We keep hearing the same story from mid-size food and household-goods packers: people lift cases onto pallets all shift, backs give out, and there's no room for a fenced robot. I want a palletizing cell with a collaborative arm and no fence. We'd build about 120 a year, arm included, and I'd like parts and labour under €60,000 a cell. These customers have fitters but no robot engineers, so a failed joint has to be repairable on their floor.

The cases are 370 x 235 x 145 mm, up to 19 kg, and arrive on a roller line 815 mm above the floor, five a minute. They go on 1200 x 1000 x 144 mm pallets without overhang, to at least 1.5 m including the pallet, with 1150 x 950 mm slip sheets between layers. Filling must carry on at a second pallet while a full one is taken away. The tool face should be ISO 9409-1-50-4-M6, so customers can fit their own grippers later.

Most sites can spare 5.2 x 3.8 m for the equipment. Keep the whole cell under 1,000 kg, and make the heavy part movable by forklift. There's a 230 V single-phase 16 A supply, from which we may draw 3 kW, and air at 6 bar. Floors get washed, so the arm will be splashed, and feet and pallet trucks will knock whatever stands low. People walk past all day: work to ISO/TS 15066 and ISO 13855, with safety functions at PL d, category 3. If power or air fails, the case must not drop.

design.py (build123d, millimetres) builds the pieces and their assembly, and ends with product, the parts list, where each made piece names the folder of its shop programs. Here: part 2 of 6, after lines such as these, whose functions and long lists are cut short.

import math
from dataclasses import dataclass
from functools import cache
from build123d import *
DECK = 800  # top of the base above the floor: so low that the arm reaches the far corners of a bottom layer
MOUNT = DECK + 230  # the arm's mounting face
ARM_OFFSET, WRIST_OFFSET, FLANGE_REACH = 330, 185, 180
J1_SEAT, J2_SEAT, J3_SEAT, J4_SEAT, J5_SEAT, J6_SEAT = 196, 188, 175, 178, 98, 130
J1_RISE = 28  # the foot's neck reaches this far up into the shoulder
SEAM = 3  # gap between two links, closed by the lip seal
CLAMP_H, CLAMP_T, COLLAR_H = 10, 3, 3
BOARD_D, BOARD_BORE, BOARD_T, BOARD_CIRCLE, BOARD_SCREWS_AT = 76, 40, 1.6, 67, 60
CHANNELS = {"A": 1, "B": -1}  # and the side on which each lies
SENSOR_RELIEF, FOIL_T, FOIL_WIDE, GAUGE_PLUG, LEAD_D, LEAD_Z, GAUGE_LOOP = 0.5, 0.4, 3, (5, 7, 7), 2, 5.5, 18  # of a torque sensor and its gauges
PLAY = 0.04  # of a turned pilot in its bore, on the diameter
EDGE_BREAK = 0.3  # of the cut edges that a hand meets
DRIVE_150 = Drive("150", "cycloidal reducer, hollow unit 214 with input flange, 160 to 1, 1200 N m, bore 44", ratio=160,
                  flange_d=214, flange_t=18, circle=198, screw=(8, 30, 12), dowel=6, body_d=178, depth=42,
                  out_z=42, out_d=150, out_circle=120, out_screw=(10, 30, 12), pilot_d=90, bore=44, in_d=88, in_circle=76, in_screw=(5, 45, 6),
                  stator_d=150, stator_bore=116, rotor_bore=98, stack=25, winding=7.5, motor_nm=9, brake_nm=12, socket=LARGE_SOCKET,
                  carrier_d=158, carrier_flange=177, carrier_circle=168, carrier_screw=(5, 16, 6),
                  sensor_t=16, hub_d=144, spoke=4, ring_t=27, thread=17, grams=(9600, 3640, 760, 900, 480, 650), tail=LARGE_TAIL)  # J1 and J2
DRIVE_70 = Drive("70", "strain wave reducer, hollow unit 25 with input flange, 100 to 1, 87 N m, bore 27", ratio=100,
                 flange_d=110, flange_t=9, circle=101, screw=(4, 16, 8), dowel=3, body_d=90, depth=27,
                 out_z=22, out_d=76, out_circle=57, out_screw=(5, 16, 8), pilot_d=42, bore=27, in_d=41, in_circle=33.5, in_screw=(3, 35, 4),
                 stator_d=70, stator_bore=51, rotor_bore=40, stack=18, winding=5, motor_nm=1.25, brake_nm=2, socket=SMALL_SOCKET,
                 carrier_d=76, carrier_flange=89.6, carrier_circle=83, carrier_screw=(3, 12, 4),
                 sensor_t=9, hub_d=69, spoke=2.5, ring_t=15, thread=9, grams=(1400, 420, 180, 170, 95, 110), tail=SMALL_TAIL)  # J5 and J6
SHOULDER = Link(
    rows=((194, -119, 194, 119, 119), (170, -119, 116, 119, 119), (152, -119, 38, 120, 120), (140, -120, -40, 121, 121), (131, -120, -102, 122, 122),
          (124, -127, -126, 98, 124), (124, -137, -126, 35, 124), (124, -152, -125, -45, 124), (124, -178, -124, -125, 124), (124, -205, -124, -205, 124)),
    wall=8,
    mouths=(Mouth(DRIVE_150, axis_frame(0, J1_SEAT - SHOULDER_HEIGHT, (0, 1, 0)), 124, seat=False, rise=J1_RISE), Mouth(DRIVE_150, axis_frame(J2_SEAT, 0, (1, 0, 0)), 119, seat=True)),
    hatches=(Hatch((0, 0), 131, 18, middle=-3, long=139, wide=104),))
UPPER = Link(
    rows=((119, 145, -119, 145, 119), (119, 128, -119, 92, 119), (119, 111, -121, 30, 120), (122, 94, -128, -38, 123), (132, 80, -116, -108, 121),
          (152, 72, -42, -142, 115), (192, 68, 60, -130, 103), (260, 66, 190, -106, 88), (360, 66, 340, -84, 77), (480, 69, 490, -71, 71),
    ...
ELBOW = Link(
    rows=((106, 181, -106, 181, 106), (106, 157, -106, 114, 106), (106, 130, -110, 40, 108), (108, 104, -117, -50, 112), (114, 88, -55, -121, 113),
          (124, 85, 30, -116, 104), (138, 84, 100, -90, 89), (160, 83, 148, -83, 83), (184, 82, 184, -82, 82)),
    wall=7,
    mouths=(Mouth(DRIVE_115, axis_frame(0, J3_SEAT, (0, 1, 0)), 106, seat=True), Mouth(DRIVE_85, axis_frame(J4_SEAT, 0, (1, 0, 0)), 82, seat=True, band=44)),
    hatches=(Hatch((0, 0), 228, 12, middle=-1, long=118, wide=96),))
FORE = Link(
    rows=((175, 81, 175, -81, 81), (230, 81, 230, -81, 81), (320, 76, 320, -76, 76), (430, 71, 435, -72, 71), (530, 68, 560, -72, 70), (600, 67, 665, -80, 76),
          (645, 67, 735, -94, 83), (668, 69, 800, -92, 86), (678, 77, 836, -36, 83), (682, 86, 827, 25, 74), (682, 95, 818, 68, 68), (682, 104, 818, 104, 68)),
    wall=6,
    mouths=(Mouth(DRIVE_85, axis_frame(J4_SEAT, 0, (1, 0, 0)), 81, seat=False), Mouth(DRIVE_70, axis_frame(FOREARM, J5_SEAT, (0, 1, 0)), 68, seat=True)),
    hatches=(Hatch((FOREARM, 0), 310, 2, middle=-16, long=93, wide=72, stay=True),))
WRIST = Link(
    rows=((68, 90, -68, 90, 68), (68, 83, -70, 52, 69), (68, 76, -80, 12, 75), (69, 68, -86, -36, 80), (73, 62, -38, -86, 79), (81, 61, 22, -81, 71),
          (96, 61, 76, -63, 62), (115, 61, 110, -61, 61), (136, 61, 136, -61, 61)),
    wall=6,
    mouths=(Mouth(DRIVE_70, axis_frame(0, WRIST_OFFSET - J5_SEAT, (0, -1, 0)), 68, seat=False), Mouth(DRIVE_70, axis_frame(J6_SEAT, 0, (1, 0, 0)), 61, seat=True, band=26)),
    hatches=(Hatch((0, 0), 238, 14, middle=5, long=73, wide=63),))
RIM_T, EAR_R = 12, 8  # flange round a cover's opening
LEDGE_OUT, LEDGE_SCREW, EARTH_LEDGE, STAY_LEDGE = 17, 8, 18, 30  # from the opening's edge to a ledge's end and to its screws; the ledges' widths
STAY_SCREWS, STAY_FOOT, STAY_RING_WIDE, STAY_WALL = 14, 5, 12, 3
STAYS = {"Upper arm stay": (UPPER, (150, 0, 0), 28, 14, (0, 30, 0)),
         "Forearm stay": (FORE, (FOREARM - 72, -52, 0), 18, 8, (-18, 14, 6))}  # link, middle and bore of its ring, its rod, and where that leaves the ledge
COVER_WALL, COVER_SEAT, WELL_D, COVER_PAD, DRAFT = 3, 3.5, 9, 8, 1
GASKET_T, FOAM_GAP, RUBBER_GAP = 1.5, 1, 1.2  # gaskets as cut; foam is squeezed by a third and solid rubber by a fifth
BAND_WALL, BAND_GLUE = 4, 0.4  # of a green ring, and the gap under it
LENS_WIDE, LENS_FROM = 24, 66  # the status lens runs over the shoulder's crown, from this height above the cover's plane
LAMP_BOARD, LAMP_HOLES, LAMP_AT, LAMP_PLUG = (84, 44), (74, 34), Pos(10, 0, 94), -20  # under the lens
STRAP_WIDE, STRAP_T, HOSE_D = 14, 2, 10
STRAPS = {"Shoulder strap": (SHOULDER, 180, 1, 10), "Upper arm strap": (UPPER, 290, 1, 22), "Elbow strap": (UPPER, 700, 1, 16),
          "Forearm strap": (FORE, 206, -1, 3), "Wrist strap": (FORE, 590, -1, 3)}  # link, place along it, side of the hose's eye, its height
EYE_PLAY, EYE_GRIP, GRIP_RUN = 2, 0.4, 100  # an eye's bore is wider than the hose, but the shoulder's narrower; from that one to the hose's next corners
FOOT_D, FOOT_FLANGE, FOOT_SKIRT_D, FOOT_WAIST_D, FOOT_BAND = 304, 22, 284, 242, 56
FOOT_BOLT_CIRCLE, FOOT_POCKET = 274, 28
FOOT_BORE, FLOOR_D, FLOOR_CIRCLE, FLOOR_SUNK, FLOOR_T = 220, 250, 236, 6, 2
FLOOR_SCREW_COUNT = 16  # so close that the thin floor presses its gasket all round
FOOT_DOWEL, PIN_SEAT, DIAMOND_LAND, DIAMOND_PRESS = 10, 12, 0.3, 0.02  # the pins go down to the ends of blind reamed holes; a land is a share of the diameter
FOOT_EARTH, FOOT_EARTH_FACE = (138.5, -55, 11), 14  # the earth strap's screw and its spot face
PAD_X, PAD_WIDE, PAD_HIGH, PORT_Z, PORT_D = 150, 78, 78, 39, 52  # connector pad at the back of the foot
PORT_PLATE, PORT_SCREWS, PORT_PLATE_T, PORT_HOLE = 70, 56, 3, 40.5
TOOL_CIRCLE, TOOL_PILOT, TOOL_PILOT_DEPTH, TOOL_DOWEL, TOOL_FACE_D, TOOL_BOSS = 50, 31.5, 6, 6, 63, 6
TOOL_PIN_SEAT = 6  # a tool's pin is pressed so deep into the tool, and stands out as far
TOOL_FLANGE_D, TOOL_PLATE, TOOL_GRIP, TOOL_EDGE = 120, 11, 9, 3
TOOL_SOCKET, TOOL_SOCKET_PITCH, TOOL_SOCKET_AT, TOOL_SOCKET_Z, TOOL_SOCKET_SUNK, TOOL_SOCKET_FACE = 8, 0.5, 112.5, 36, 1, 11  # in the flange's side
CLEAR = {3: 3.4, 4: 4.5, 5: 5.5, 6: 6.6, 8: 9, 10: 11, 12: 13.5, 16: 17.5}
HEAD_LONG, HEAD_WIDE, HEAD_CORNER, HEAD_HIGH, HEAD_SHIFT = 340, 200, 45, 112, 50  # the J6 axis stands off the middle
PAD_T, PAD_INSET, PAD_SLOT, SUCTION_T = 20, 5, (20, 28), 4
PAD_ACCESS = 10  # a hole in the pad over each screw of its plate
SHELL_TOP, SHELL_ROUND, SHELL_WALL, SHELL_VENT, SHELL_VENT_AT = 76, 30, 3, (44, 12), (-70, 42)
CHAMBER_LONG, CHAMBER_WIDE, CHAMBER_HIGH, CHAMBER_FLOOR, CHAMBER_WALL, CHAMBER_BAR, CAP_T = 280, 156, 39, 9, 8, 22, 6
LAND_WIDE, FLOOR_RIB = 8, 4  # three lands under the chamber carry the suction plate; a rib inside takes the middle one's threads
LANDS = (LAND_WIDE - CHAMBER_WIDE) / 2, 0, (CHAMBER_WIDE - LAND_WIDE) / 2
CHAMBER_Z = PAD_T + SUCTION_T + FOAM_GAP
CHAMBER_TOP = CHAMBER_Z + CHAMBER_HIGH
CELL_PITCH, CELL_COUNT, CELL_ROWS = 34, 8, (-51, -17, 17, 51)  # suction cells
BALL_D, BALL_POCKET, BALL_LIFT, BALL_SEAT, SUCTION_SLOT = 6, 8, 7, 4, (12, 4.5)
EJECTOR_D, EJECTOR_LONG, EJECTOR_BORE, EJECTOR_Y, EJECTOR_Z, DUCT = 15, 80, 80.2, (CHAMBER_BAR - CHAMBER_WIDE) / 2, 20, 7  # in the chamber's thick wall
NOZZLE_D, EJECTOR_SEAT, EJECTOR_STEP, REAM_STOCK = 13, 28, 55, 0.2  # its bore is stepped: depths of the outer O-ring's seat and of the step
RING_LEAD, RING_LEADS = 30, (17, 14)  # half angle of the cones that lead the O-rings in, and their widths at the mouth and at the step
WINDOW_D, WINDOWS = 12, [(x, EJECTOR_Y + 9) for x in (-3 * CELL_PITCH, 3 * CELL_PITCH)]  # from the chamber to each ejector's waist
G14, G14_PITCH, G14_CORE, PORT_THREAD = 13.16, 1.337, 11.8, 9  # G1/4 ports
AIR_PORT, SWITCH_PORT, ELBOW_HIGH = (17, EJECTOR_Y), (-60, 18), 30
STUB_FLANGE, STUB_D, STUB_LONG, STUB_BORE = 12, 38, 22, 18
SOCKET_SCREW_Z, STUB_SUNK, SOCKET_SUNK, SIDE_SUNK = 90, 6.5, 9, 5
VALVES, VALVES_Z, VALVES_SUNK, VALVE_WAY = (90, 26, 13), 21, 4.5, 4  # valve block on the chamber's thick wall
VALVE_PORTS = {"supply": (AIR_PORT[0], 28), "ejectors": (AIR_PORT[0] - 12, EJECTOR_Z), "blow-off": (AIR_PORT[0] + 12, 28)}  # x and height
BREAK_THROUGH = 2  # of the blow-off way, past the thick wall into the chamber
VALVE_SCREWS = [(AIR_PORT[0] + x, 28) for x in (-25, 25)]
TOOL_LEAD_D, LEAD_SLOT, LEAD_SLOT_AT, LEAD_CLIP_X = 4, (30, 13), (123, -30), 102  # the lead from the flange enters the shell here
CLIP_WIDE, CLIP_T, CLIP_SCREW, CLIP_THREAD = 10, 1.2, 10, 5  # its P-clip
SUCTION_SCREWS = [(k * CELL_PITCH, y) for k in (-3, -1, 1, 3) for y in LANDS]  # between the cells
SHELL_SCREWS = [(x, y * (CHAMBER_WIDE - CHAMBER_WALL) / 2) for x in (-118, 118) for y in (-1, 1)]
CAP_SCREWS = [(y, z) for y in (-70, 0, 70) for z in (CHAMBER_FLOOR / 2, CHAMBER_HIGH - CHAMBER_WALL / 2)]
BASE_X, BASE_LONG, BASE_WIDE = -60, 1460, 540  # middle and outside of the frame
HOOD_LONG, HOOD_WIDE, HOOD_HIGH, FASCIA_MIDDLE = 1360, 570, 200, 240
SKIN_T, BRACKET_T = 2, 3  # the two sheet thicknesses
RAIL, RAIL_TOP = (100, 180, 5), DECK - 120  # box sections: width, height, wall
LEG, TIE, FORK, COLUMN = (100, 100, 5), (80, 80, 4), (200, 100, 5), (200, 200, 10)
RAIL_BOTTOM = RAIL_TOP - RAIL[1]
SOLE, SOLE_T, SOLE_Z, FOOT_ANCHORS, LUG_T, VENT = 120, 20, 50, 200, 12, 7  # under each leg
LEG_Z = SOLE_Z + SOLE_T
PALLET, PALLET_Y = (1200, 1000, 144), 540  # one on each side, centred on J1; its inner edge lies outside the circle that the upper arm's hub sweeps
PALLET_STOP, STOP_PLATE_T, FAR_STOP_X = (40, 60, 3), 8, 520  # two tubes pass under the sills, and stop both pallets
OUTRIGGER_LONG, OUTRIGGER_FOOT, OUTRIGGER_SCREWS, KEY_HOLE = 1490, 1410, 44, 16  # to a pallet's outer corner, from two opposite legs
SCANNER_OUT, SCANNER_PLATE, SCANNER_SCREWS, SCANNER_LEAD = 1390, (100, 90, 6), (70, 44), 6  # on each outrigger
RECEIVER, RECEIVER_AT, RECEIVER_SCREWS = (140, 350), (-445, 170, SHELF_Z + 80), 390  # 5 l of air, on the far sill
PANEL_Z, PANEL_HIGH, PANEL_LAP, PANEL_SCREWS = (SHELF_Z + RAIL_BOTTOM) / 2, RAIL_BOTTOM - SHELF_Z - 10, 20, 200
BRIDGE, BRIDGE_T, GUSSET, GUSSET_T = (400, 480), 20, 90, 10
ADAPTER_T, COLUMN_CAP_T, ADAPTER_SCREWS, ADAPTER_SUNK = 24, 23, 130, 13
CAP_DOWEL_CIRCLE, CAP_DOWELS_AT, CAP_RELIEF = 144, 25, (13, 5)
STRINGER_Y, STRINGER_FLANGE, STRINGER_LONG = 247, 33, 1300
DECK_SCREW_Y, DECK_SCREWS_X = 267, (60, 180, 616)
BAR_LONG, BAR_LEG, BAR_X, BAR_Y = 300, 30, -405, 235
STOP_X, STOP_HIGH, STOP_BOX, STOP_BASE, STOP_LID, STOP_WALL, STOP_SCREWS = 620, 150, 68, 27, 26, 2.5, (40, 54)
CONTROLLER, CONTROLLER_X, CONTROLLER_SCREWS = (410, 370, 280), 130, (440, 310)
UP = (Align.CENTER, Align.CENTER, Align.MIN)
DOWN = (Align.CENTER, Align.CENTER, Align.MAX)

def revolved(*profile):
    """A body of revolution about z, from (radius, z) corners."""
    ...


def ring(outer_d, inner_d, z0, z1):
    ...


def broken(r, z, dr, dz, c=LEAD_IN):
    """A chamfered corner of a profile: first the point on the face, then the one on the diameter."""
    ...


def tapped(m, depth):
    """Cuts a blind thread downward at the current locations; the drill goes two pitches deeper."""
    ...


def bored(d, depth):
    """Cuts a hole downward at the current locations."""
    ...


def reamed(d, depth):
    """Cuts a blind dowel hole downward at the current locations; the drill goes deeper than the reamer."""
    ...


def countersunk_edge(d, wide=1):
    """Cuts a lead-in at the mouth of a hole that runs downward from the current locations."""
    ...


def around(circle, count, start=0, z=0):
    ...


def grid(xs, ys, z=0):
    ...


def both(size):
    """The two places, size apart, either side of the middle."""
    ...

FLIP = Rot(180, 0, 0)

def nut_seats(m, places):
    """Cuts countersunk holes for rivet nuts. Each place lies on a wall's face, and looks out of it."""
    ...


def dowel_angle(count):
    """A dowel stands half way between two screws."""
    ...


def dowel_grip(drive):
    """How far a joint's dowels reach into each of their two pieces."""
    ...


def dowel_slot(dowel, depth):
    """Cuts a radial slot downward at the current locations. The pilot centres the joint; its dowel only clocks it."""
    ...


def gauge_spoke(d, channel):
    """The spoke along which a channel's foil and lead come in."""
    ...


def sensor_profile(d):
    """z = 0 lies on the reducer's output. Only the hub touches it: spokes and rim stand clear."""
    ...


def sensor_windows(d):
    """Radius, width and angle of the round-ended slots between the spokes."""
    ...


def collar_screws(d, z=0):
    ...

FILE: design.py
def make_torque_sensor(d, rim_tapped=False):
    """Hub on the reducer, rim on the next link, gauged spokes between. The tool flange is screwed into the rim from outside."""
    radius, wide, angle = sensor_windows(d)
    with BuildPart() as sensor:
        add(revolved(*sensor_profile(d)))
        with BuildSketch():
            for k in range(d.out_screw[2]):
                SlotArc(Edge.make_circle(radius, start_angle=k * 360 / d.out_screw[2] - angle / 2, end_angle=k * 360 / d.out_screw[2] + angle / 2), wide)
        extrude(amount=d.sensor_t, both=True, mode=Mode.SUBTRACT)
        with Locations(*around(d.out_circle, d.out_screw[2], z=d.sensor_t)):
            bored(CLEAR[d.out_screw[0]], d.sensor_t)
        with Locations(*around(d.circle, d.screw[2], z=d.sensor_t)):
            bored(d.screw[0] if rim_tapped else CLEAR[d.screw[0]], d.sensor_t)
        with Locations(*around(d.circle, 1, dowel_angle(d.screw[2]), d.sensor_t), *around(d.out_circle, 1, dowel_angle(d.out_screw[2]), d.sensor_t)):
            dowel_slot(d.dowel, d.sensor_t)
        with Locations(*collar_screws(d, d.sensor_t)):
            tapped(3, 7)
    return sensor.part


def make_cable_sleeve(d):
    """Turns with the output, and keeps the harness off the spinning shaft. Two clips on its collar grip the gauges' leads. z = 0 is the sensor's upper face."""
    t, end = d.tail, d.clamp_z + CLAMP_T + 1 - d.sensor_top
    with BuildPart() as sleeve:
        add(revolved(*broken(t.sleeve_bore / 2, COLLAR_H, 1, -1, 2.5)[::-1], (t.collar_d / 2, COLLAR_H), (t.collar_d / 2, 0), (t.sleeve_d / 2, 0),
                     *broken(t.sleeve_d / 2, end, -1, 1)[::-1], (t.sleeve_bore / 2, end)))
        with Locations(*collar_screws(d, COLLAR_H)):
            bored(CLEAR[3], COLLAR_H)
        with Locations(*[gauge_spoke(d, channel) * Pos(t.collar_d / 2 - 3, 0, LEAD_Z) for channel in CHANNELS]):
            with Locations((0, 0, COLLAR_H - LEAD_Z)):
                Box(4, LEAD_D + 3, LEAD_Z - COLLAR_H + LEAD_D * 0.75, align=UP)
            Cylinder(LEAD_D / 2, 4, rotation=(0, 90, 0), mode=Mode.SUBTRACT)
            Box(4, LEAD_D * 0.75, LEAD_D, align=UP, mode=Mode.SUBTRACT)
    return sleeve.part


def make_joint_board():
    """Two separate channels: each reads one head of the encoder and one gauge bridge, and answers on its own bus. Its parts look away from the motor."""
    with BuildPart() as board:
        add(ring(BOARD_D, BOARD_BORE, 0, BOARD_T))
        with Locations(*around(BOARD_CIRCLE, 3, BOARD_SCREWS_AT, BOARD_T)):
            bored(3.2, BOARD_T)
    return board.part


def make_harness_clamp(t):
    """The harness is tied to its arms, and twists from here to its next tie in the following link. The cup stands clear of the sleeve's end, and catches it before it can touch the shaft."""
    cup, floor = t.sleeve_d / 2 + 0.6, CLAMP_H - CLAMP_T
    with BuildPart() as clamp:
        with Locations(*around(BOARD_CIRCLE, 3, BOARD_SCREWS_AT)):
            Cylinder(3.3, CLAMP_H, align=UP)
        with BuildSketch(Plane.XY.offset(CLAMP_H)):
            Circle(cup + 2)
            with PolarLocations(BOARD_CIRCLE / 4, 3, BOARD_SCREWS_AT):
                Rectangle(BOARD_CIRCLE / 2, 5)
            Circle(t.sleeve_bore / 2, mode=Mode.SUBTRACT)
        extrude(amount=-CLAMP_T)
        add(revolved((cup, floor), *broken(cup, floor - 5, 1, 1, 1)[::-1], (cup + 2, floor - 5), (cup + 2, floor)))
        with Locations(*around(BOARD_CIRCLE, 3, BOARD_SCREWS_AT, CLAMP_H)):
            bored(CLEAR[3], CLAMP_H)
    return clamp.part


# ======================================================================== the links
def stations(rows, wall):
    """Sections along the smooth curve that the rows steer, moved in by the wall: inner edge, outer edge, half height."""
    rows = [[2 * a - b for a, b in zip(rows[0], rows[1])], *rows, [2 * a - b for a, b in zip(rows[-1], rows[-2])]]
    out = []
    for k, t in [(k, i / 3) for k in range(len(rows) - 3) for i in range(3)] + [(len(rows) - 4, 1)]:
        mix = ((1 - t) ** 3 / 6, (3 * t**3 - 6 * t**2 + 4) / 6, (-3 * t**3 + 3 * t**2 + 3 * t + 1) / 6, t**3 / 6)
        rate = (-((1 - t) ** 2) / 2, 1.5 * t**2 - 2 * t, -1.5 * t**2 + t + 0.5, t**2 / 2)
        at, way = ([sum(w * row[i] for w, row in zip(weights, rows[k : k + 4])) for i in range(5)] for weights in (mix, rate))
        inner = Vector(at[0], at[1]) + Vector(way[1], -way[0]).normalized() * wall
        outer = Vector(at[2], at[3]) - Vector(way[3], -way[2]).normalized() * wall
        out.append((inner, outer, at[4] - wall))
    return out


@cache
def skin(link, wall=0):
    """The link's outer body, or what lies a wall further in: one loft through ovals."""
    sections = []
    for inner, outer, high in stations(link.rows, wall):
        halves = []
        for side, step in ((1, 1), (-1, 2)):
            across, up = (inner - outer) / 2 * side, Vector(0, 0, high * side)
            points = [(inner + outer) / 2 + across * math.cos(k * math.pi / 8) + up * math.sin(k * math.pi / 8) for k in range(9)]
            halves.append(Edge.make_spline(points, [up * math.pi / 8 / step, up * -math.pi / 8 / step], parameters=[k * step for k in range(9)], scale=False))
        sections.append(Wire(halves))
    return Solid.make_loft(sections)


def beyond(hatch, start=0, deep=200):
    """All of the bend that lies outside a cover's plane."""
    long, wide = 2 * hatch.long + 160, 2 * hatch.wide + 160
    return Solid.make_box(long, wide, deep, Plane(hatch.plane.from_local_coords((-long / 2, -wide / 2, start)), hatch.plane.x_dir, hatch.plane.z_dir))


def opening(hatch, ledges=True):
    """The oval under a cover, less the four ears for its screws. The casting has its ledges too."""
    with BuildSketch() as oval:
        Ellipse(hatch.long, hatch.wide)
        with Locations(*hatch.ears):
            Circle(EAR_R, mode=Mode.SUBTRACT)
        for side, wide in [(1, EARTH_LEDGE)] * (ledges and hatch.earth) + [(-1, STAY_LEDGE)] * (ledges and hatch.stay):
            with Locations((0, side * hatch.wide)):
                RectangleRounded(wide, 2 * LEDGE_OUT, EAR_R, mode=Mode.SUBTRACT)
        fillet(oval.vertices().filter_by(lambda v: abs(v.Y) > 1 and min(math.dist((v.X, v.Y), ear) for ear in hatch.ears) > EAR_R - 0.01 and abs(math.hypot(v.X / hatch.long, v.Y / hatch.wide) - 1) < 1e-4), 4)
    return oval.sketch


def shaft_of(hatch, z0, z1):
    return Solid.extrude(hatch.plane.offset(z0) * opening(hatch).face(), hatch.plane.z_dir * (z1 - z0))


def band_bore(mouth):
    return 2 * (mouth.radius - BAND_WALL)


def mouth_block(mouth):
    """The metal that is cast round a mouth, inside the skin."""
    d, radius = mouth.drive, mouth.radius + 6
    if not mouth.seat:
        return mouth.at * ring(2 * radius, 0, -mouth.rise - 9, d.sensor_top + d.ring_t)
    if not mouth.band:
        return mouth.at * ring(2 * radius, 0, -d.ring_t, 12)
    inner, far = band_bore(mouth) / 2 - 6, -mouth.band - 5
    return mouth.at * revolved((0, 12), (0, -d.ring_t), (inner - 4, -d.ring_t), (inner, -d.ring_t - 4), (inner, far), (radius, far), (radius, 12))


def mouth_bore(mouth):
    """What is machined out of a mouth."""
    d, out = mouth.drive, mouth.radius + 12
    if mouth.seat:
        return mouth.at * revolved((0, 15), (out, 15), (out, 0), *broken(d.body_d / 2, 0, 1, -1, 1), (d.body_d / 2, -d.ring_t - 0.5), (0, -d.ring_t - 0.5))
    rim, skirt, far = SEAM - mouth.rise, d.flange_d / 2 + 1, d.sensor_top + d.ring_t + 0.5
    return mouth.at * revolved((0, rim - 15), (out, rim - 15), (out, rim), *broken(skirt, rim, 1, 1), (skirt, d.out_z + 2), (d.flange_d / 2, d.out_z + 3),
                               (d.flange_d / 2, d.sensor_top), (d.body_d / 2, d.sensor_top), (d.body_d / 2, far), (0, far))


def mouth_face(mouth):
    """The face that a mouth's screws go into, looking out of it."""
    return mouth.at if mouth.seat else mouth.at * Pos(0, 0, mouth.drive.sensor_top) * FLIP


@cache
def room(link):
    """The hollow that the core leaves, without its ways out."""
    with BuildPart() as hollow:
        add(skin(link, link.wall))
        for mouth in link.mouths:
            add(mouth_block(mouth), mode=Mode.SUBTRACT)
        for hatch in link.hatches:
            add(beyond(hatch, -RIM_T), mode=Mode.SUBTRACT)
    return hollow.part.solids().sort_by(SortBy.VOLUME)[-1]


def casting(link):
    with BuildPart() as body:
        add(skin(link))
        add(room(link), mode=Mode.SUBTRACT)
        for hatch in link.hatches:
            add(beyond(hatch), mode=Mode.SUBTRACT)
            add(shaft_of(hatch, -RIM_T - 0.5, 1), mode=Mode.SUBTRACT)
            for m, at in [(4, Pos(*ear)) for ear in hatch.ears] + hatch.ledge_screws:
                with Locations(hatch.plane.location * at):
                    tapped(m, 8.5)
        for mouth in link.mouths:
            d = mouth.drive
            add(mouth_bore(mouth), mode=Mode.SUBTRACT)
            if mouth.band:
                add(mouth.at * ring(2 * mouth.radius + 30, band_bore(mouth), -mouth.band, 1), mode=Mode.SUBTRACT)
            with Locations(mouth_face(mouth)):
                with Locations(*around(d.circle, d.screw[2])):
                    tapped(d.screw[0], d.thread)
                with Locations(*around(d.circle, 1, dowel_angle(d.screw[2]) * (1 if mouth.seat else -1))):
                    if mouth.seat:
                        dowel_slot(d.dowel, dowel_grip(d) + 0.5)
                    elif mouth.rise:
                        bored(d.dowel, dowel_grip(d) + 1.5)
                    else:
                        reamed(d.dowel, dowel_grip(d) + 0.5)
    return body.part


def make_shoulder():
    return casting(SHOULDER)


def make_upper_arm():
    return casting(UPPER)


def make_elbow():
    return casting(ELBOW)


def make_forearm():
    return casting(FORE)


def make_wrist():
    return casting(WRIST)


def drafted(r, z0, z1):
    """A round pin that widens upward by the mould's draft."""
    return revolved((0, z0), (r, z0), (r + (z1 - z0) * math.tan(math.radians(DRAFT)), z1), (0, z1))


@cache
def dome(link, hatch, wall=0):
    """The link's rounded corner over its gasket. z = 0 is the casting's face."""
    return hatch.plane.to_local_coords(skin(link, wall) & beyond(hatch, FOAM_GAP))


def lens_wedge(play=0):
    with BuildPart() as wedge:
        with BuildSketch(Plane.XY.offset(LENS_FROM)):
            Rectangle(300, LENS_WIDE + 2 * play)
        extrude(amount=80, taper=-DRAFT)
    return wedge.part


@cache
def cover_outside(link, hatch):
    """With a well for each screw. The shoulder's has the window for the status lens."""
    with BuildPart() as outside:
        add(dome(link, hatch))
        with Locations(*hatch.ears):
            add(drafted(WELL_D / 2, FOAM_GAP + COVER_SEAT, 130), mode=Mode.SUBTRACT)
            Cylinder(CLEAR[4] / 2, 2 * COVER_SEAT, align=UP, mode=Mode.SUBTRACT)
        if link is SHOULDER:
            add(lens_wedge(0.3), mode=Mode.SUBTRACT)
    return outside.part


@cache
def cover_inside(link, hatch):
    """Less the wall round each well, and the shoulder's four posts for the lamp board."""
    with BuildPart() as inside:
        add(dome(link, hatch, COVER_WALL))
        with Locations(*hatch.ears):
            add(drafted(WELL_D / 2 + 2.5, 0, 130), mode=Mode.SUBTRACT)
        if link is SHOULDER:
            with Locations(LAMP_AT * Pos(0, 0, BOARD_T)), Locations(*grid(*map(both, LAMP_HOLES))):
                add(drafted(3, 0, 40), mode=Mode.SUBTRACT)
                Cylinder(1.15, 10, align=UP)
    return inside.part.solids().sort_by(SortBy.VOLUME)[-1]


def cover_pads(hatch):
    """The screws draw these down on the casting, so that the foam's squeeze is set."""
    with BuildPart() as pads:
        with Locations(*hatch.ears):
            add(ring(COVER_PAD, CLEAR[4], 0, FOAM_GAP))
    return pads.part


def make_cover(link, which=0):
    with BuildPart() as cover:
        add(cover_outside(link, link.hatches[which]))
        add(cover_inside(link, link.hatches[which]), mode=Mode.SUBTRACT)
        add(cover_pads(link.hatches[which]))
    return cover.part


def make_status_lens():
    with BuildPart() as lens:
        add(dome(SHOULDER, SHOULDER.hatches[0]))
        add(lens_wedge(), mode=Mode.INTERSECT)
        add(dome(SHOULDER, SHOULDER.hatches[0], COVER_WALL), mode=Mode.SUBTRACT)
    return lens.part


def make_lamp_board():
    with BuildPart() as board:
        Box(*LAMP_BOARD, BOARD_T, align=UP)
        with Locations(*grid(*map(both, LAMP_HOLES), BOARD_T)):
            bored(3.2, BOARD_T)
    return board.part


def make_tapping_screw():
    with BuildPart() as screw:
        add(revolved((0, -9.5), (1.45, -7.5), (1.45, 0), (2.8, 0), (2.8, 1.4), (1.8, 2.4), (0, 2.4)))
        with Locations((0, 0, 2.4)):
            Box(3, 0.7, 1.5, align=DOWN, mode=Mode.SUBTRACT)
            Box(0.7, 3, 1.5, align=DOWN, mode=Mode.SUBTRACT)
    return screw.part


def make_gasket(link, which=0):
    """Closed-cell EPDM foam, drawn as cut."""
    hatch = link.hatches[which]
    rim = (skin(link, 0.6) & Face.make_rect(2 * hatch.long + 160, 2 * hatch.wide + 160, hatch.plane.offset(FOAM_GAP / 2))).faces().sort_by(SortBy.AREA)[-1]
    with BuildPart() as gasket:
        with BuildSketch():
            add(hatch.plane.offset(FOAM_GAP / 2).to_local_coords(rim))
            add(opening(hatch, ledges=False), mode=Mode.SUBTRACT)
            with Locations(*hatch.ears):
                Circle(COVER_PAD / 2 + 0.3, mode=Mode.SUBTRACT)
        extrude(amount=GASKET_T, dir=(0, 0, 1))
    return gasket.part


def make_stay(name):
    """Screwed on a hatch's ledge. The harness is tied in its ring, and so hangs clear of the casting. z = 0 is the hatch's face."""
    link, middle, bore, rod, (x, y, z) = STAYS[name]
    hatch = link.hatches[0]
    eye = Plane(hatch.plane.location.inverse() * Pos(*middle) * Plane.YZ.location)
    start = Vector(x, y - hatch.wide, z)
    run = eye.from_local_coords((0, -(bore + rod) / 2)) - start
    with BuildPart() as stay:
        with BuildSketch():
            with Locations((0, LEDGE_SCREW - hatch.wide)):
                SlotCenterToCenter(STAY_SCREWS, 12)
            SlotCenterPoint((x / 2, (LEDGE_SCREW + 3 + y) / 2 - hatch.wide), (x, y - hatch.wide), rod + 3)
        extrude(amount=STAY_FOOT)
        with Locations(start, start + run):
            Sphere(rod / 2 + 1)
        with BuildSketch(Plane(start, z_dir=run)):
            Circle(rod / 2)
        extrude(amount=run.length)
        with Locations(eye):
            Cylinder(bore / 2 + STAY_WALL, STAY_RING_WIDE)
            Cylinder(bore / 2, 2 * STAY_RING_WIDE, mode=Mode.SUBTRACT)
            with Locations((0, bore / 2)):
                Box(bore / 2, 4 * STAY_WALL, 4, mode=Mode.SUBTRACT)  # the tie's slot
        with Locations(*[at * Pos(0, 0, STAY_FOOT) for at in hatch.stay_screws]):
            bored(CLEAR[4], STAY_FOOT)
    return stay.part


def make_seal_ring(link):
    """The green ring behind a roll joint, against which the lip seal lies."""
    mouth = link.mouths[1]
    with BuildPart() as band:
        add(skin(link))
        add(mouth.at * ring(2 * mouth.radius + 30, band_bore(mouth) + 2 * BAND_GLUE, -mouth.band, 0), mode=Mode.INTERSECT)
    return band.part


def crest(link, x):
    """Middle (y) and half height of a link where its axis passes x."""
    line = [((inner + outer) / 2, high) for inner, outer, high in stations(link.rows, 0)]
    (a, ha), (b, hb) = next((p, q) for p, q in zip(line, line[1:]) if (p[0].X - x) * (q[0].X - x) <= 0)
    t = (x - a.X) / (b.X - a.X)
    return a.Y + (b.Y - a.Y) * t, ha + (hb - ha) * t


def hose_eye(name):
    link, x, side, lift = STRAPS[name]
    y, high = crest(link, x)
    return Vector(x, y, side * (high + STRAP_T + lift + HOSE_D / 2))


def make_strap(name):
    """Hook-and-loop strap, with an eye in which the air hose slides along the link. The shoulder's eye stands upright, and grips it."""
    link, x, side, lift = STRAPS[name]
    turn, bore = (90, HOSE_D - EYE_GRIP) if link is SHOULDER else (0, HOSE_D + EYE_PLAY)
    with BuildPart() as strap:
        with Locations((x, 0, 0)):
            Box(STRAP_WIDE, 300, 300)
        add(skin(link, -STRAP_T), mode=Mode.INTERSECT)
        with Locations(Pos(hose_eye(name)) * Rot(0, 0, turn)):
            Cylinder(HOSE_D / 2 + 3, STRAP_WIDE - 2, rotation=(0, 90, 0))
            Box(STRAP_WIDE - 2, 8, lift + HOSE_D, align=DOWN if side > 0 else UP)
            Cylinder(bore / 2, STRAP_WIDE, rotation=(0, 90, 0), mode=Mode.SUBTRACT)
        add(skin(link, -0.05), mode=Mode.SUBTRACT)
    return strap.part


# ======================================================================== foot and tool flange
FOOT_NECK = J1_SEAT - J1_RISE
FOOT_BAND_D = FOOT_WAIST_D - 2 * (BAND_WALL + BAND_GLUE)
FOOT_BOLTS = around(FOOT_BOLT_CIRCLE, 4, 45)
FOOT_DOWELS = around(FOOT_BOLT_CIRCLE, 2, 90)
FLOOR_SCREWS = around(FLOOR_CIRCLE, FLOOR_SCREW_COUNT, 180 / FLOOR_SCREW_COUNT)
PORT = Plane((PAD_X, 0, PORT_Z), x_dir=(0, 1, 0), z_dir=(1, 0, 0)).location
FOOT_EARTH_AT = Plane(FOOT_EARTH, x_dir=(0, -1, 0), z_dir=(1, 0, 0)).location
FOOT_OUTSIDE = ((FOOT_D / 2, 0), (FOOT_D / 2 - 1, FOOT_FLANGE), (FOOT_SKIRT_D / 2 + 2, FOOT_FLANGE + 3), (FOOT_SKIRT_D / 2 - 2, FOOT_FLANGE + 9), (FOOT_WAIST_D / 2, FOOT_NECK - FOOT_BAND))
FOOT_INSIDE = ((FOOT_BORE / 2 - 3, FOOT_NECK - 28), (FOOT_BORE / 2, FLOOR_SUNK))


def foot_pad(stock=0, below=0):
    """The connector's pad, with 2 degrees of draft."""
    with BuildPart() as pad:
        with BuildSketch(Plane.XY.offset(-below)):
            with Locations((PAD_X - 18 + stock / 2, 0)):
                RectangleRounded(42 + stock, PAD_WIDE + 6 + 2 * below * math.tan(math.radians(2)), 3.5)
        extrude(amount=PAD_HIGH + below, taper=2)
    return pad.part


def make_foot():
    d = DRIVE_150
    with BuildPart() as foot:
        add(revolved((FLOOR_D / 2, 0), *FOOT_OUTSIDE, (FOOT_BAND_D / 2, FOOT_NECK - FOOT_BAND), (FOOT_BAND_D / 2, FOOT_NECK), (d.flange_d / 2, FOOT_NECK), (d.flange_d / 2, J1_SEAT),
                     *broken(d.body_d / 2, J1_SEAT, 1, -1, 1), (d.body_d / 2, FOOT_NECK - 10), *FOOT_INSIDE, (FLOOR_D / 2, FLOOR_SUNK)))
        add(foot_pad())
        with Locations(PORT):
            Box(120, 120, 20, align=UP, mode=Mode.SUBTRACT)
            bored(PORT_D, 50)
            with Locations(*grid(both(PORT_SCREWS), both(PORT_SCREWS))):
                tapped(4, 9)
        with Locations(FOOT_EARTH_AT):
            Cylinder(FOOT_EARTH_FACE / 2, 12, align=UP, mode=Mode.SUBTRACT)
            tapped(5, 8.5)
        Cylinder(FLOOR_D / 2, FLOOR_SUNK, align=UP, mode=Mode.SUBTRACT)
        with Locations(*[at * Pos(0, 0, FOOT_FLANGE - 2) for at in FOOT_BOLTS]):
            Cylinder(FOOT_POCKET / 2, 120, align=UP, mode=Mode.SUBTRACT)
            bored(CLEAR[16], FOOT_FLANGE)
        with Locations(*[at * FLIP for at in FOOT_DOWELS]):
            reamed(FOOT_DOWEL + 0.03, 13)
            countersunk_edge(FOOT_DOWEL + 0.03)
        with Locations(*[at * Pos(0, 0, FLOOR_SUNK) * FLIP for at in FLOOR_SCREWS]):
            tapped(4, 9)
        with Locations(*around(d.circle, d.screw[2], z=J1_SEAT)):
            tapped(d.screw[0], d.thread)
        with Locations(*around(d.circle, 1, dowel_angle(d.screw[2]), J1_SEAT)):
            dowel_slot(d.dowel, dowel_grip(d) + 0.5)
    return foot.part


def make_foot_ring():
    return ring(FOOT_WAIST_D, FOOT_WAIST_D - 2 * BAND_WALL, 0, FOOT_BAND)


def make_foot_floor(t=FLOOR_T, opening=0):
    """Its gasket has the same outline."""
    with BuildPart() as floor:
        with BuildSketch():
            Circle(FLOOR_D / 2 - 1)
            if opening:
                Circle(opening / 2, mode=Mode.SUBTRACT)
            with Locations(*FLOOR_SCREWS):
                Circle(CLEAR[4] / 2, mode=Mode.SUBTRACT)
        extrude(amount=t)
    return floor.part


def make_connector_plate(t=PORT_PLATE_T, opening=PORT_HOLE):
    """Its gasket has the same outline."""
    with BuildPart() as plate:
        with BuildSketch():
            RectangleRounded(PORT_PLATE, PORT_PLATE, 6)
            Circle(opening / 2, mode=Mode.SUBTRACT)
            with GridLocations(PORT_SCREWS, PORT_SCREWS, 2, 2):
                Circle(CLEAR[4] / 2, mode=Mode.SUBTRACT)
        extrude(amount=t)
    return plate.part


def make_robot_socket():
    """z = 0 is the plate's outer face."""
    return revolved((0, -22), (20, -22), (20, 0), (25, 0), (25, 4), (20, 4), (20, 26), (0, 26))


def make_robot_plug():
    return revolved((20, 8), (26, 8), (27, 10), (27, 40), (23, 44), (23, 82), (16, 88), (16, 102), (12, 106), (0, 106), (0, 26), (20, 26))


TOOL_FACE = FLANGE_REACH - J6_SEAT


TOOL_SOCKET_IN = Rot(0, 0, TOOL_SOCKET_AT) * Pos(TOOL_FLANGE_D / 2 - TOOL_SOCKET_SUNK, 0, TOOL_SOCKET_Z) * Rot(0, 90, 0)
TOOL_SOCKET_DEEP = (TOOL_FLANGE_D - DRIVE_70.body_d) / 2 + 3

def tool_flange_profile():
    """In the frame of the J6 drive."""
    d, outer, under, step = DRIVE_70, TOOL_FLANGE_D / 2, TOOL_FACE - TOOL_PLATE, TOOL_FACE - TOOL_BOSS
    return (*broken(d.flange_d / 2 + 1, SEAM, 1, 1)[::-1], *broken(outer, SEAM, -1, 1), *broken(outer, step, -1, -1, TOOL_EDGE)[::-1], (TOOL_FACE_D / 2, step),
            *broken(TOOL_FACE_D / 2, TOOL_FACE, -1, -1)[::-1], *broken(TOOL_PILOT / 2, TOOL_FACE, 1, -1), (TOOL_PILOT / 2, TOOL_FACE - TOOL_PILOT_DEPTH), (0, TOOL_FACE - TOOL_PILOT_DEPTH),
            (0, under), (d.body_d / 2, under), (d.body_d / 2, d.sensor_top), (d.flange_d / 2, d.sensor_top), (d.flange_d / 2, d.out_z + 3), (d.flange_d / 2 + 1, d.out_z + 2))


def make_tool_flange():
    d = DRIVE_70
    with BuildPart() as flange:
        add(revolved(*tool_flange_profile()))
        with Locations(*around(d.circle, d.screw[2], z=TOOL_FACE)):
            bored(CLEAR[4], TOOL_FACE - d.sensor_top)
            bored(8, TOOL_FACE - d.sensor_top - TOOL_GRIP)
        with Locations(*[at * FLIP for at in around(d.circle, 1, dowel_angle(d.screw[2]), d.sensor_top)]):
            reamed(d.dowel, dowel_grip(d) + 0.5)
        with Locations(*around(TOOL_CIRCLE, 4, 45, TOOL_FACE)):
            bored(6, TOOL_PLATE)
        with Locations(*around(TOOL_CIRCLE, 1, 0, TOOL_FACE)):
            reamed(TOOL_DOWEL, TOOL_PIN_SEAT + 1)
        with Locations(TOOL_SOCKET_IN):
            Cylinder(TOOL_SOCKET_FACE / 2, 5, align=UP, mode=Mode.SUBTRACT)
            bored(TOOL_SOCKET, 8)
            bored(TOOL_SOCKET - TOOL_SOCKET_PITCH, TOOL_SOCKET_DEEP)
    return flange.part


def make_tool_socket():
    """z = 0 lies on its spot face."""
    return revolved((0, -7), (4, -7), (4, 0), (5, 0), (5, 2), (4, 2), (4, 10), (0, 10))


def make_tool_plug():
    return revolved((4, 3), (5.5, 3), (5.5, 12), (4.5, 13), (4.5, 22), (3, 26), (0, 26), (0, 10), (4, 10))


# ======================================================================== the vacuum head
CELLS = [((k - (CELL_COUNT - 1) / 2) * CELL_PITCH, y) for k in range(CELL_COUNT) for y in CELL_ROWS]
CHAMBER_VOID = (CHAMBER_WIDE - CHAMBER_WALL - CHAMBER_BAR, CHAMBER_HIGH - CHAMBER_FLOOR - CHAMBER_WALL)
SOCKET_SCREWS = around(TOOL_CIRCLE, 4, 45)


def make_foam_pad():
    """It is bonded to the suction plate, and comes off the head with it."""
    with BuildPart() as pad:
        with BuildSketch():
            RectangleRounded(HEAD_LONG - 2 * PAD_INSET, HEAD_WIDE - 2 * PAD_INSET, HEAD_CORNER - PAD_INSET)
            with Locations(*CELLS):
                SlotOverall(PAD_SLOT[1], PAD_SLOT[0], rotation=90, mode=Mode.SUBTRACT)
            with Locations(*SUCTION_SCREWS):
                Circle(PAD_ACCESS / 2, mode=Mode.SUBTRACT)
        extrude(amount=PAD_T)
    return pad.part


def sunk_d(m):
    return round(2.24 * m + 0.2, 2)


def countersunk(m, t):
    """Cuts a seat for an ISO 10642 head, and the hole under it, downward at the current locations."""
    top, hole = sunk_d(m) / 2, CLEAR[m] / 2
    add(revolved((0, 0), (top, 0), (hole, hole - top), (hole, -t), (0, -t)), mode=Mode.SUBTRACT)


def make_suction_plate():
    """Each slot passes the air, and keeps a ball in its pocket."""
    with BuildPart() as plate:
        with BuildSketch():
            RectangleRounded(HEAD_LONG, HEAD_WIDE, HEAD_CORNER)
            with Locations(*CELLS):
                SlotOverall(*SUCTION_SLOT, rotation=90, mode=Mode.SUBTRACT)
        extrude(amount=SUCTION_T)
        with Locations(*[Pos(*at) * FLIP for at in SUCTION_SCREWS]):
            countersunk(4, SUCTION_T)
    return plate.part


def make_suction_gasket():
    """One of two strips of self-adhesive closed-cell foam. Each lies between two lands, which stop the plate when it is squeezed by a third."""
    with BuildPart() as gasket:
        with BuildSketch():
            with Locations((0, LANDS[2] / 2)):
                RectangleRounded(CHAMBER_LONG, LANDS[2] - LAND_WIDE - 1, 1.5)
            with Locations(*[(x, y) for x, y in CELLS if y > 0]):
                Circle(BALL_POCKET / 2 + 0.5, mode=Mode.SUBTRACT)
        extrude(amount=GASKET_T)
    return gasket.part


def bevelled(wide, high, z, y=0):
    """A rectangle that stands on z, with its corners cut by 1."""
    right = [(wide / 2 - 1, z), (wide / 2, z + 1), (wide / 2, z + high - 1), (wide / 2 - 1, z + high)]
    return [(y + side * half, up) for side in (1, -1) for half, up in right[::side]]


def raised(left, right, z, high):
    """A step up and down again in an edge that runs to the right."""
    return [(left, z), (left, z + high), (right, z + high), (right, z)]


GASKET_BEDS = [raised(left + LAND_WIDE / 2, right - LAND_WIDE / 2, -FOAM_GAP, FOAM_GAP) for left, right in zip(LANDS, LANDS[1:])]
CHAMBER_OUTLINE = bevelled(CHAMBER_WIDE, CHAMBER_HIGH + FOAM_GAP, -FOAM_GAP) + GASKET_BEDS[0] + GASKET_BEDS[1]
CHAMBER_HOLLOWS = [bevelled(*CHAMBER_VOID, CHAMBER_FLOOR, (CHAMBER_BAR - CHAMBER_WALL) / 2) + raised(*both(LAND_WIDE), CHAMBER_FLOOR, FLOOR_RIB),
                   bevelled(DUCT, DUCT, EJECTOR_Z - DUCT / 2, EJECTOR_Y)]


def chamber_end(side, y, z):
    return Pos(side * CHAMBER_LONG / 2, y, z) * Rot(0, side * 90, 0)


def chamber_side(x, z):
    """On the thick wall, looking out of it."""
    return Pos(x, -CHAMBER_WIDE / 2, z) * Rot(90, 0, 0)


VALVE_WAYS = {"supply": CHAMBER_BAR / 2, "ejectors": CHAMBER_BAR / 2, "blow-off": CHAMBER_BAR + BREAK_THROUGH}  # how deep each is drilled: to the air port, the duct and the chamber
CLIP_AT = Pos(LEAD_CLIP_X, LEAD_SLOT_AT[1], CHAMBER_HIGH) * Rot(0, 0, 90)


def ejector_bore():
    """Two reamed seats, each behind a cone. The nozzle's O-ring passes the window with room all round, and the outer one stops short of it."""
    outer, inner, under, slope = EJECTOR_D / 2, NOZZLE_D / 2, REAM_STOCK / 2, math.tan(math.radians(RING_LEAD))
    mouth, step = (d / 2 for d in RING_LEADS)
    return revolved((0, 0), (mouth, 0), (outer, (outer - mouth) / slope), (outer, -EJECTOR_SEAT), (outer - under, -EJECTOR_SEAT), (outer - under, -EJECTOR_STEP),
                    (step, -EJECTOR_STEP), (inner, (inner - step) / slope - EJECTOR_STEP), (inner, 1 - EJECTOR_BORE), (inner - under, 1 - EJECTOR_BORE),
                    (inner - under, -EJECTOR_BORE), (0, -EJECTOR_BORE))


def make_vacuum_chamber():
    """An extrusion, with the air duct to both ejectors in its thick wall. Air through an open cell lifts its ball onto the seat, and shuts it."""
    with BuildPart() as chamber:
        with BuildSketch(Plane.YZ):
            Polygon(*CHAMBER_OUTLINE, align=None)
            for hollow in CHAMBER_HOLLOWS:
                Polygon(*hollow, align=None, mode=Mode.SUBTRACT)
        extrude(amount=CHAMBER_LONG / 2, both=True)
        with Locations(*[Pos(*at) * FLIP for at in CELLS]):
            bored(BALL_POCKET, BALL_LIFT)
            bored(BALL_SEAT, CHAMBER_FLOOR)
        with Locations(*[Pos(*at) * FLIP for at in WINDOWS]):
            bored(WINDOW_D, EJECTOR_Z + 2)
        with Locations(*[Pos(*at, -FOAM_GAP) * FLIP for at in SUCTION_SCREWS], *[(*at, CHAMBER_HIGH) for at in SHELL_SCREWS]):
            tapped(4, 9)
        with Locations(*[Pos(HEAD_SHIFT, 0, CHAMBER_HIGH) * at for at in SOCKET_SCREWS]):
            bored(6, CHAMBER_WALL)
        with Locations((*AIR_PORT, CHAMBER_HIGH), (*SWITCH_PORT, CHAMBER_HIGH)):
            bored(G14, PORT_THREAD)
        with Locations((*AIR_PORT, CHAMBER_HIGH)):
            bored(G14_CORE, PORT_THREAD + 2 * G14_PITCH)
        for name, at in VALVE_PORTS.items():
            with Locations(chamber_side(*at)):
                bored(VALVE_WAY, VALVE_WAYS[name])
        with Locations(*[chamber_side(*at) for at in VALVE_SCREWS]):
            tapped(4, 9)
        with Locations(CLIP_AT * Pos(CLIP_SCREW, 0)):
            tapped(4, CLIP_THREAD)
        for side in (-1, 1):
            with Locations(*[chamber_end(side, *at) for at in CAP_SCREWS]):
                tapped(4, 11)
            with Locations(chamber_end(side, EJECTOR_Y, EJECTOR_Z)):
                add(ejector_bore(), mode=Mode.SUBTRACT)
    return chamber.part


def make_end_cap(t=CAP_T, outlet=G14):
    """Keeps an ejector in, and lets its air out through a silencer. Its x runs across the head and its y upward. The gaskets have the same outline."""
    with BuildPart() as cap:
        with BuildSketch():
            with Locations((0, CHAMBER_HIGH / 2)):
                RectangleRounded(CHAMBER_WIDE, CHAMBER_HIGH, 1.5)
            with Locations(*CAP_SCREWS):
                Circle(CLEAR[4] / 2, mode=Mode.SUBTRACT)
            with Locations((EJECTOR_Y, EJECTOR_Z)):
                Circle(outlet / 2, mode=Mode.SUBTRACT)
        extrude(amount=t)
    return cap.part


def make_ejector():
    """z = 0 is the nozzle's end. It draws through the ports in its waist, between its two O-rings, which are drawn as squeezed."""
    r, nose = EJECTOR_D / 2 - 0.15, NOZZLE_D / 2 - 0.15
    with BuildPart() as ejector:
        add(revolved((0.8, 0), *broken(nose, 0, -1, 1), (nose, 20), (r - 1.5, 21), (r - 1.5, 55), (r, 56), (r, EJECTOR_LONG), (5, EJECTOR_LONG), (2.5, 28), (0.8, 20)))
        add(ring(NOZZLE_D, NOZZLE_D - 1.3, 4, 6))
        add(ring(EJECTOR_D, EJECTOR_D - 1.3, 62, 64))
        with Locations((0, 0, 32), (0, 0, 44)):
            Cylinder(2.5, EJECTOR_D, rotation=(0, 90, 0), mode=Mode.SUBTRACT)
    return ejector.part


def make_ejector_flap():
    """A rubber sleeve inside the ejector's ports. It shuts them when the air stops, so that the vacuum stays."""
    cone = lambda z: 2.5 + 2.5 * (z - 28) / (EJECTOR_LONG - 28)
    return revolved((cone(28.5), 28.5), (cone(48), 48), (cone(48) - 0.4, 48), (cone(28.5) - 0.4, 28.5))


def make_silencer():
    """The air leaves through the sintered disc in its head, which is drawn as a sieve."""
    with BuildPart() as silencer:
        with BuildSketch():
            RegularPolygon(8, 6, major_radius=False)
        extrude(amount=5)
        Cylinder(G14 / 2, CAP_T - 0.5, align=DOWN)
        with Locations((0, 0, 3.5)):
            bored(10, CAP_T + 3)
        with Locations((0, 0, 5), *around(6.4, 6, z=5)):
            bored(2.4, 1.5)
    return silencer.part


def make_valve_block():
    """z = 0 lies on the chamber. The vacuum valve stays as it was last switched, and is drawn open; the blow-off valve is shut without current."""
    # The O-rings round its three ports aren't drawn
    supply, ejectors = (Vector(*VALVE_PORTS[name]) for name in ("supply", "ejectors"))
    with BuildPart() as block:
        with Locations((AIR_PORT[0], VALVES_Z)):
            Box(*VALVES, align=UP)
        chamfer(block.faces().sort_by(Axis.Z)[-1].edges(), 1.5)
        with Locations(*VALVE_PORTS.values()):
            Cylinder(VALVE_WAY / 2, 5, align=UP, mode=Mode.SUBTRACT)
        with BuildSketch(Plane.XY.offset(5)):
            SlotCenterPoint((supply + ejectors) / 2, supply, VALVE_WAY + 1)
        extrude(amount=VALVE_WAY, mode=Mode.SUBTRACT)
        with Locations(*[(*at, VALVES[2]) for at in VALVE_SCREWS]):
            bored(CLEAR[4], VALVES[2])
            bored(8, VALVES_SUNK)
    return block.part


def make_lead_clip():
    """A nylon P-clip, as its screw has closed it. The lead runs along y."""
    r = TOOL_LEAD_D / 2 + CLIP_T
    with BuildPart() as clip:
        with BuildSketch(Plane.XZ):
            with Locations((0, r)):
                Circle(r)
            Rectangle(CLIP_SCREW + 5, 2 * CLIP_T, align=Align.MIN)
            with Locations((0, r)):
                Circle(TOOL_LEAD_D / 2, mode=Mode.SUBTRACT)
        extrude(amount=CLIP_WIDE / 2, both=True)
        with Locations((CLIP_SCREW, 0, 2 * CLIP_T)):
            bored(CLEAR[4], 2 * CLIP_T)
    return clip.part


def make_valve_ball():
    with BuildPart() as ball:
        Sphere(BALL_D / 2)
    return ball.part


def shell_body(wall=0):
    """z = 0 is level with the chamber's floor."""
    with BuildPart() as body:
        with BuildSketch():
            RectangleRounded(HEAD_LONG - 2 * wall, HEAD_WIDE - 2 * wall, HEAD_CORNER - wall)
        extrude(amount=SHELL_TOP - CHAMBER_Z - wall, taper=DRAFT)
        fillet(body.faces().sort_by(Axis.Z)[-1].edges(), SHELL_ROUND - wall)
    return body.part


def shell_outside():
    """With four screw wells, and the openings for the socket, the air elbow, the vacuum switch and the lead."""
    with BuildPart() as outside:
        add(shell_body())
        with BuildSketch(Plane.XY.offset(SHELL_TOP - CHAMBER_Z)):
            with Locations((HEAD_SHIFT, 0)):
                Circle(TOOL_FACE_D / 2 + 1)
            with Locations(AIR_PORT):
                Circle(12)
            with Locations(SWITCH_PORT):
                RectangleRounded(64, 34, 4)
            with Locations(LEAD_SLOT_AT):
                SlotOverall(*LEAD_SLOT)
        extrude(amount=-6, taper=DRAFT, mode=Mode.SUBTRACT)
        with Locations(*[(*at, CHAMBER_HIGH) for at in SHELL_SCREWS]):
            add(drafted(WELL_D / 2, SHELL_WALL, 30), mode=Mode.SUBTRACT)
            Cylinder(CLEAR[4] / 2, 2 * SHELL_WALL, align=UP, mode=Mode.SUBTRACT)
    return outside.part


def shell_inside():
    """Less the walls of the wells, which stand on the chamber."""
    with BuildPart() as inside:
        add(shell_body(SHELL_WALL))
        with Locations(*[(*at, CHAMBER_HIGH) for at in SHELL_SCREWS]):
            add(drafted(WELL_D / 2 + 2, 0, 30), mode=Mode.SUBTRACT)
    return inside.part


def shell_vent(out=0):
    """The ejectors' air leaves here, and under the rim."""
    with BuildPart() as vent:
        with BuildSketch(Plane.XZ.offset(HEAD_WIDE / 2 - 2 * SHELL_WALL)):
            with Locations((SHELL_VENT_AT[0], SHELL_VENT_AT[1] - CHAMBER_Z)):
                SlotOverall(*SHELL_VENT)
        extrude(amount=2 * SHELL_WALL + out, taper=-DRAFT)
    return vent.part


def make_head_shell():
    with BuildPart() as shell:
        add(shell_outside())
        add(shell_inside(), mode=Mode.SUBTRACT)
        add(shell_vent(), mode=Mode.SUBTRACT)
    return shell.part


def stub_profile():
    """z = 0 lies on the tool flange, and z points away from it."""
    pilot, flange, spigot, bore, end = TOOL_PILOT / 2 - PLAY / 2, TOOL_FACE_D / 2, STUB_D / 2 - PLAY / 2, STUB_BORE / 2, STUB_FLANGE + STUB_LONG
    return ((bore, 1 - TOOL_PILOT_DEPTH), *broken(pilot, 1 - TOOL_PILOT_DEPTH, -1, 1), (pilot, 0), (flange, 0), *broken(flange, STUB_FLANGE, -1, -1)[::-1], (spigot, STUB_FLANGE),
            *broken(spigot, end, -1, -1, 1)[::-1], *broken(bore, end, 1, -1, 1))


def radial(radius, z):
    return [Pos(side * radius, 0, z) * Rot(0, side * 90, 0) for side in (-1, 1)]


def make_tool_stub():
    with BuildPart() as stub:
        add(revolved(*stub_profile()))
        with Locations(*around(TOOL_CIRCLE, 4, 45, STUB_FLANGE)):
            bored(CLEAR[6], STUB_FLANGE)
            bored(11, STUB_SUNK)
        with Locations(*[at * FLIP for at in around(TOOL_CIRCLE, 1)]):
            reamed(TOOL_DOWEL, TOOL_PIN_SEAT)
        with Locations(*radial(STUB_D / 2, HEAD_HIGH - SOCKET_SCREW_Z)):
            bored(6, STUB_D / 2)
    return stub.part


def socket_profile():
    """z = 0 stands on the chamber."""
    bore, outer, high = STUB_D / 2, TOOL_FACE_D / 2, HEAD_HIGH - STUB_FLANGE - CHAMBER_TOP
    return ((bore, 0), *broken(outer, 0, -1, 1), *broken(outer, high, -1, -1)[::-1], *broken(bore, high, 1, -1, 1))


def make_head_socket():
    """Two screws from the side take the head off the stub."""
    high = HEAD_HIGH - STUB_FLANGE - CHAMBER_TOP
    with BuildPart() as socket:
        add(revolved(*socket_profile()))
        with Locations(*[Pos(0, 0, high) * at for at in SOCKET_SCREWS]):
            bored(CLEAR[6], high)
            bored(11, SOCKET_SUNK)
        with Locations(*radial(TOOL_FACE_D / 2, SOCKET_SCREW_Z - CHAMBER_TOP)):
            bored(CLEAR[6], 15)
            bored(11, SIDE_SUNK)
    return socket.part


def make_air_elbow():
    """The hose goes in from +x."""
    with BuildPart() as elbow:
        Cylinder(G14 / 2, 7, align=DOWN)
        with BuildSketch():
            RegularPolygon(8, 6, major_radius=False)
        extrude(amount=ELBOW_HIGH - 11)
        Cylinder(7.5, ELBOW_HIGH, align=UP)
        with Locations(Pos(0, 0, ELBOW_HIGH) * Rot(0, 90, 0)):
            Sphere(9)
            Cylinder(8.5, 24, align=UP)
            Cylinder(7, 27, align=UP)
            Cylinder(3.5, 27, align=UP, mode=Mode.SUBTRACT)
            with Locations((0, 0, 27)):
                bored(HOSE_D + 0.2, 20)
        with Locations((0, 0, ELBOW_HIGH)):
            bored(7, ELBOW_HIGH + 7)
    return elbow.part


def make_vacuum_switch():
    with BuildPart() as switch:
        Cylinder(G14 / 2, 7, align=DOWN)
        with BuildSketch():
            RectangleRounded(60, 30, 3)
        extrude(amount=24)
        chamfer(switch.faces().sort_by(Axis.Z)[-1].edges(), 2)
        bored(3, 7)
    return switch.part


# ======================================================================== tube and sheet
INWARD = Plane((0, 0, 0), x_dir=(-1, 0, 0), z_dir=(0, 1, 0)).location  # x runs left, y up, z away from the viewer
FACING = Plane.XZ.location  # x runs right, y up, z toward the viewer
ALONG = {"x": (0, 90, 0), "y": (90, 0, 0), "z": (0, 0, 0)}


def pierce(d, axis, *points, reach=12):
    """Cuts holes through the wall that lies at each point."""
    with Locations(*points):
        Cylinder(d / 2, reach, rotation=ALONG[axis], mode=Mode.SUBTRACT)


def box_tube(section, start, end, plane=Plane.XY, mitre=0, bevel=0):
    """A hollow section along the plane's normal. Both ends may be mitred, the far one bevelled."""
    w, h, wall = section
    lean, slope = math.tan(math.radians(mitre)), math.tan(math.radians(bevel))
    with BuildPart() as tube:
        with BuildSketch(plane.offset(start - w)):
            RectangleRounded(w, h, 2 * wall)
            RectangleRounded(w - 2 * wall, h - 2 * wall, wall, mode=Mode.SUBTRACT)
        extrude(amount=end - start + 2 * w)
        split(bisect_by=Plane(plane.z_dir * start, z_dir=plane.z_dir - plane.x_dir * lean), keep=Keep.TOP)
        split(bisect_by=Plane(plane.z_dir * end, z_dir=plane.z_dir + plane.x_dir * lean - plane.y_dir * slope), keep=Keep.BOTTOM)
    return tube.part


def pan(long, wide, t, left=0, right=0, front=0, back=0, inset=0):
    """A sheet on z = 0 with flanges folded up, by its outside sizes. The inside radius is t."""
    x0, x1, y0, y1 = -long / 2 + 2 * t * bool(left), long / 2 - 2 * t * bool(right), -wide / 2 + 2 * t * bool(front), wide / 2 - 2 * t * bool(back)
    corners, flanges = [Vector(x0, y0), Vector(x0, y1), Vector(x1, y1), Vector(x1, y0)], (left, back, right, front)
    with BuildPart() as sheet:
        with Locations(((x0 + x1) / 2, (y0 + y1) / 2, 0)):
            Box(x1 - x0, y1 - y0, t, align=UP)
        for k, high in enumerate(flanges):
            if high:
                edge = corners[(k + 1) % 4] - corners[k]
                first, last = (t / 2 if flanges[(k + step) % 4] else inset for step in (-1, 1))
                with BuildSketch(Plane(corners[k] + edge.normalized() * first, x_dir=Vector(0, 0, 1).cross(edge), z_dir=edge)):
                    with Locations((0, 2 * t)):
                        Circle(2 * t)
                        Circle(t, mode=Mode.SUBTRACT)
                    Rectangle(2 * t, 2 * t, align=Align.MIN, mode=Mode.INTERSECT)
                    with Locations((t, 2 * t)):
                        Rectangle(t, high - 2 * t, align=Align.MIN)
                extrude(amount=edge.length - first - last)
    return sheet.part


def plate(long, wide, t, corner, *holes):
    """A flat blank; each of its holes is a diameter and its places."""
    with BuildPart() as blank:
        with BuildSketch():
            RectangleRounded(long, wide, corner)
            for d, places in holes:
                with Locations(*places):
                    Circle(d / 2, mode=Mode.SUBTRACT)
        extrude(amount=t)
    return blank.part


def brushed(piece, t):
    """Breaks the cut edges of a sheet, or of a tube's ends. Its sides are all the faces that are wider than it is thick."""
    with BuildPart() as done:
        add(piece)
        sides = done.faces().filter_by(lambda face: 2 * face.area / sum(edge.length for edge in face.edges()) > 1.2 * t)
        rims = [edge for face in sides for edge in face.edges().filter_by(GeomType.LINE) if edge.length > 10 * t]
        chamfer([edge for edge in rims if rims.count(edge) == 1], EDGE_BREAK)
    return done.part


def four(size):
    return [(x, y) for x in both(size[0]) for y in both(size[1])]


def make_tie(section, length):
    """A square-cut tube along x, with a vent for welding."""
    with BuildPart() as tie:
        add(box_tube(section, -length / 2, length / 2, Plane.YZ))
        pierce(VENT, "z", (0, 0, -section[1] / 2))
    return tie.part


# ======================================================================== the base
LEGS_APART = (BASE_LONG - LEG[0], BASE_WIDE - LEG[1])
COLUMN_Z, COLUMN_TOP = RAIL_TOP + BRIDGE_T, MOUNT - ADAPTER_T - COLUMN_CAP_T
ADAPTER_HOLES = [at for at in ((x, y) for x in (-1, 0, 1) for y in (-1, 0, 1)) if any(at)]
ADAPTER_HOLES = [(x * ADAPTER_SCREWS / 2, y * ADAPTER_SCREWS / 2) for x, y in ADAPTER_HOLES]
CAP_DOWELS = around(CAP_DOWEL_CIRCLE, 2, CAP_DOWELS_AT, -ADAPTER_T)
RECEIVER_NUTS = [Pos(BASE_X - RECEIVER_AT[0] + x, 0, TIE[1] / 2) for x in both(RECEIVER_SCREWS)]  # in a sill; both are drilled alike
SLEEVE_Z, SLEEVE_HIGH = DECK + 1, MOUNT - ADAPTER_T - DECK - 2
SLEEVE_SCREWS = (40, SLEEVE_HIGH - 40)
STRINGER_HIGH = DECK - 2 * SKIN_T - RAIL_TOP
FASCIA_LONG = 2 * ((DECK_SCREWS_X[1] + DECK_SCREWS_X[2]) / 2 - FASCIA_MIDDLE / 2) - 1
EARTH_SCREWS = [Pos(-80, 0, -30) * side * Pos(0, 0, RAIL[0] / 2) for side in (FACING, INWARD)]  # outside for the site's earth, inside for the controller's and the cabinet's
OUTRIGGER_NUTS = [Pos(LEG[0] / 2, y, TIE[1] / 2) * Rot(0, 90, 0) for y in both(OUTRIGGER_SCREWS)]  # in a leg; all four are drilled alike
OUTRIGGER_HOLES = [LEG[1] / 2 + x for x in both(OUTRIGGER_SCREWS)]
SCANNER_THREADS = [INWARD * Pos(*at) for at in four(SCANNER_SCREWS)]
STOP_LONG = 2 * (PALLET_Y - STOP_PLATE_T)
SHELF_NUTS = [Pos(*at, BRACKET_T) for at in four(CONTROLLER_SCREWS)]
STRINGER_NUTS = [Pos(side * x, STRINGER_HIGH / 2, DECK_SCREW_Y - STRINGER_Y) * INWARD for side in (-1, 1) for x in DECK_SCREWS_X]
BAR_SCREWS = [(x, -3) for x in both(BAR_LONG - 60)]
STOP_FOOT_SCREWS = [(x, 10) for x in both(44)]
STOP_BOX_SCREWS = [(side * STOP_SCREWS[1] / 2, side * STOP_SCREWS[0] / 2) for side in (-1, 1)]


def make_long_rail():
    with BuildPart() as rail:
        add(box_tube(RAIL, *both(LEGS_APART[0]), Plane.YZ, mitre=45))
        pierce(VENT, "z", *[(x, -15, -RAIL[1] / 2) for x in both(LEGS_APART[0] - 40)])
        pierce(5, "y", *[at.position for at in EARTH_SCREWS])
    return rail.part


def make_end_rail():
    with BuildPart() as rail:
        add(box_tube(RAIL, *both(LEGS_APART[1]), Plane.YZ, mitre=45))
    return rail.part


def make_base_leg():
    with BuildPart() as leg:
        add(box_tube(LEG, 0, RAIL_BOTTOM - LEG_Z))
        heights = [PANEL_Z - LEG_Z + z for z in both(PANEL_SCREWS)]
        pierce(5, "x", *[(LEG[0] / 2, 0, z) for z in heights])
        pierce(5, "y", *[(0, LEG[1] / 2, z) for z in heights])
        nut_seats(8, OUTRIGGER_NUTS)
    return leg.part


def make_sole_plate():
    return plate(SOLE, SOLE, SOLE_T, 8, (20, [(0, 0)]))


def make_levelling_foot():
    with BuildPart() as foot:
        with BuildSketch():
            Circle(50)
            SlotCenterToCenter(FOOT_ANCHORS, 40)
            with GridLocations(FOOT_ANCHORS, 0, 2, 1):
                Circle(CLEAR[12] / 2, mode=Mode.SUBTRACT)
        extrude(amount=LUG_T)
        add(revolved((0, LUG_T), (46, LUG_T), (16, 20), (10, 22), (10, 98), (8, 100), (0, 100)))
    return foot.part


def make_sill():
    with BuildPart() as sill:
        add(make_tie(TIE, LEGS_APART[0] - LEG[0]))
        nut_seats(6, RECEIVER_NUTS)
    return sill.part


def make_pallet_stop():
    return make_tie(PALLET_STOP, STOP_LONG)


def make_stop_plate():
    """Closes a stop's end, and meets a corner block of the pallet."""
    return plate(*PALLET_STOP[:2], STOP_PLATE_T, 2 * PALLET_STOP[2])
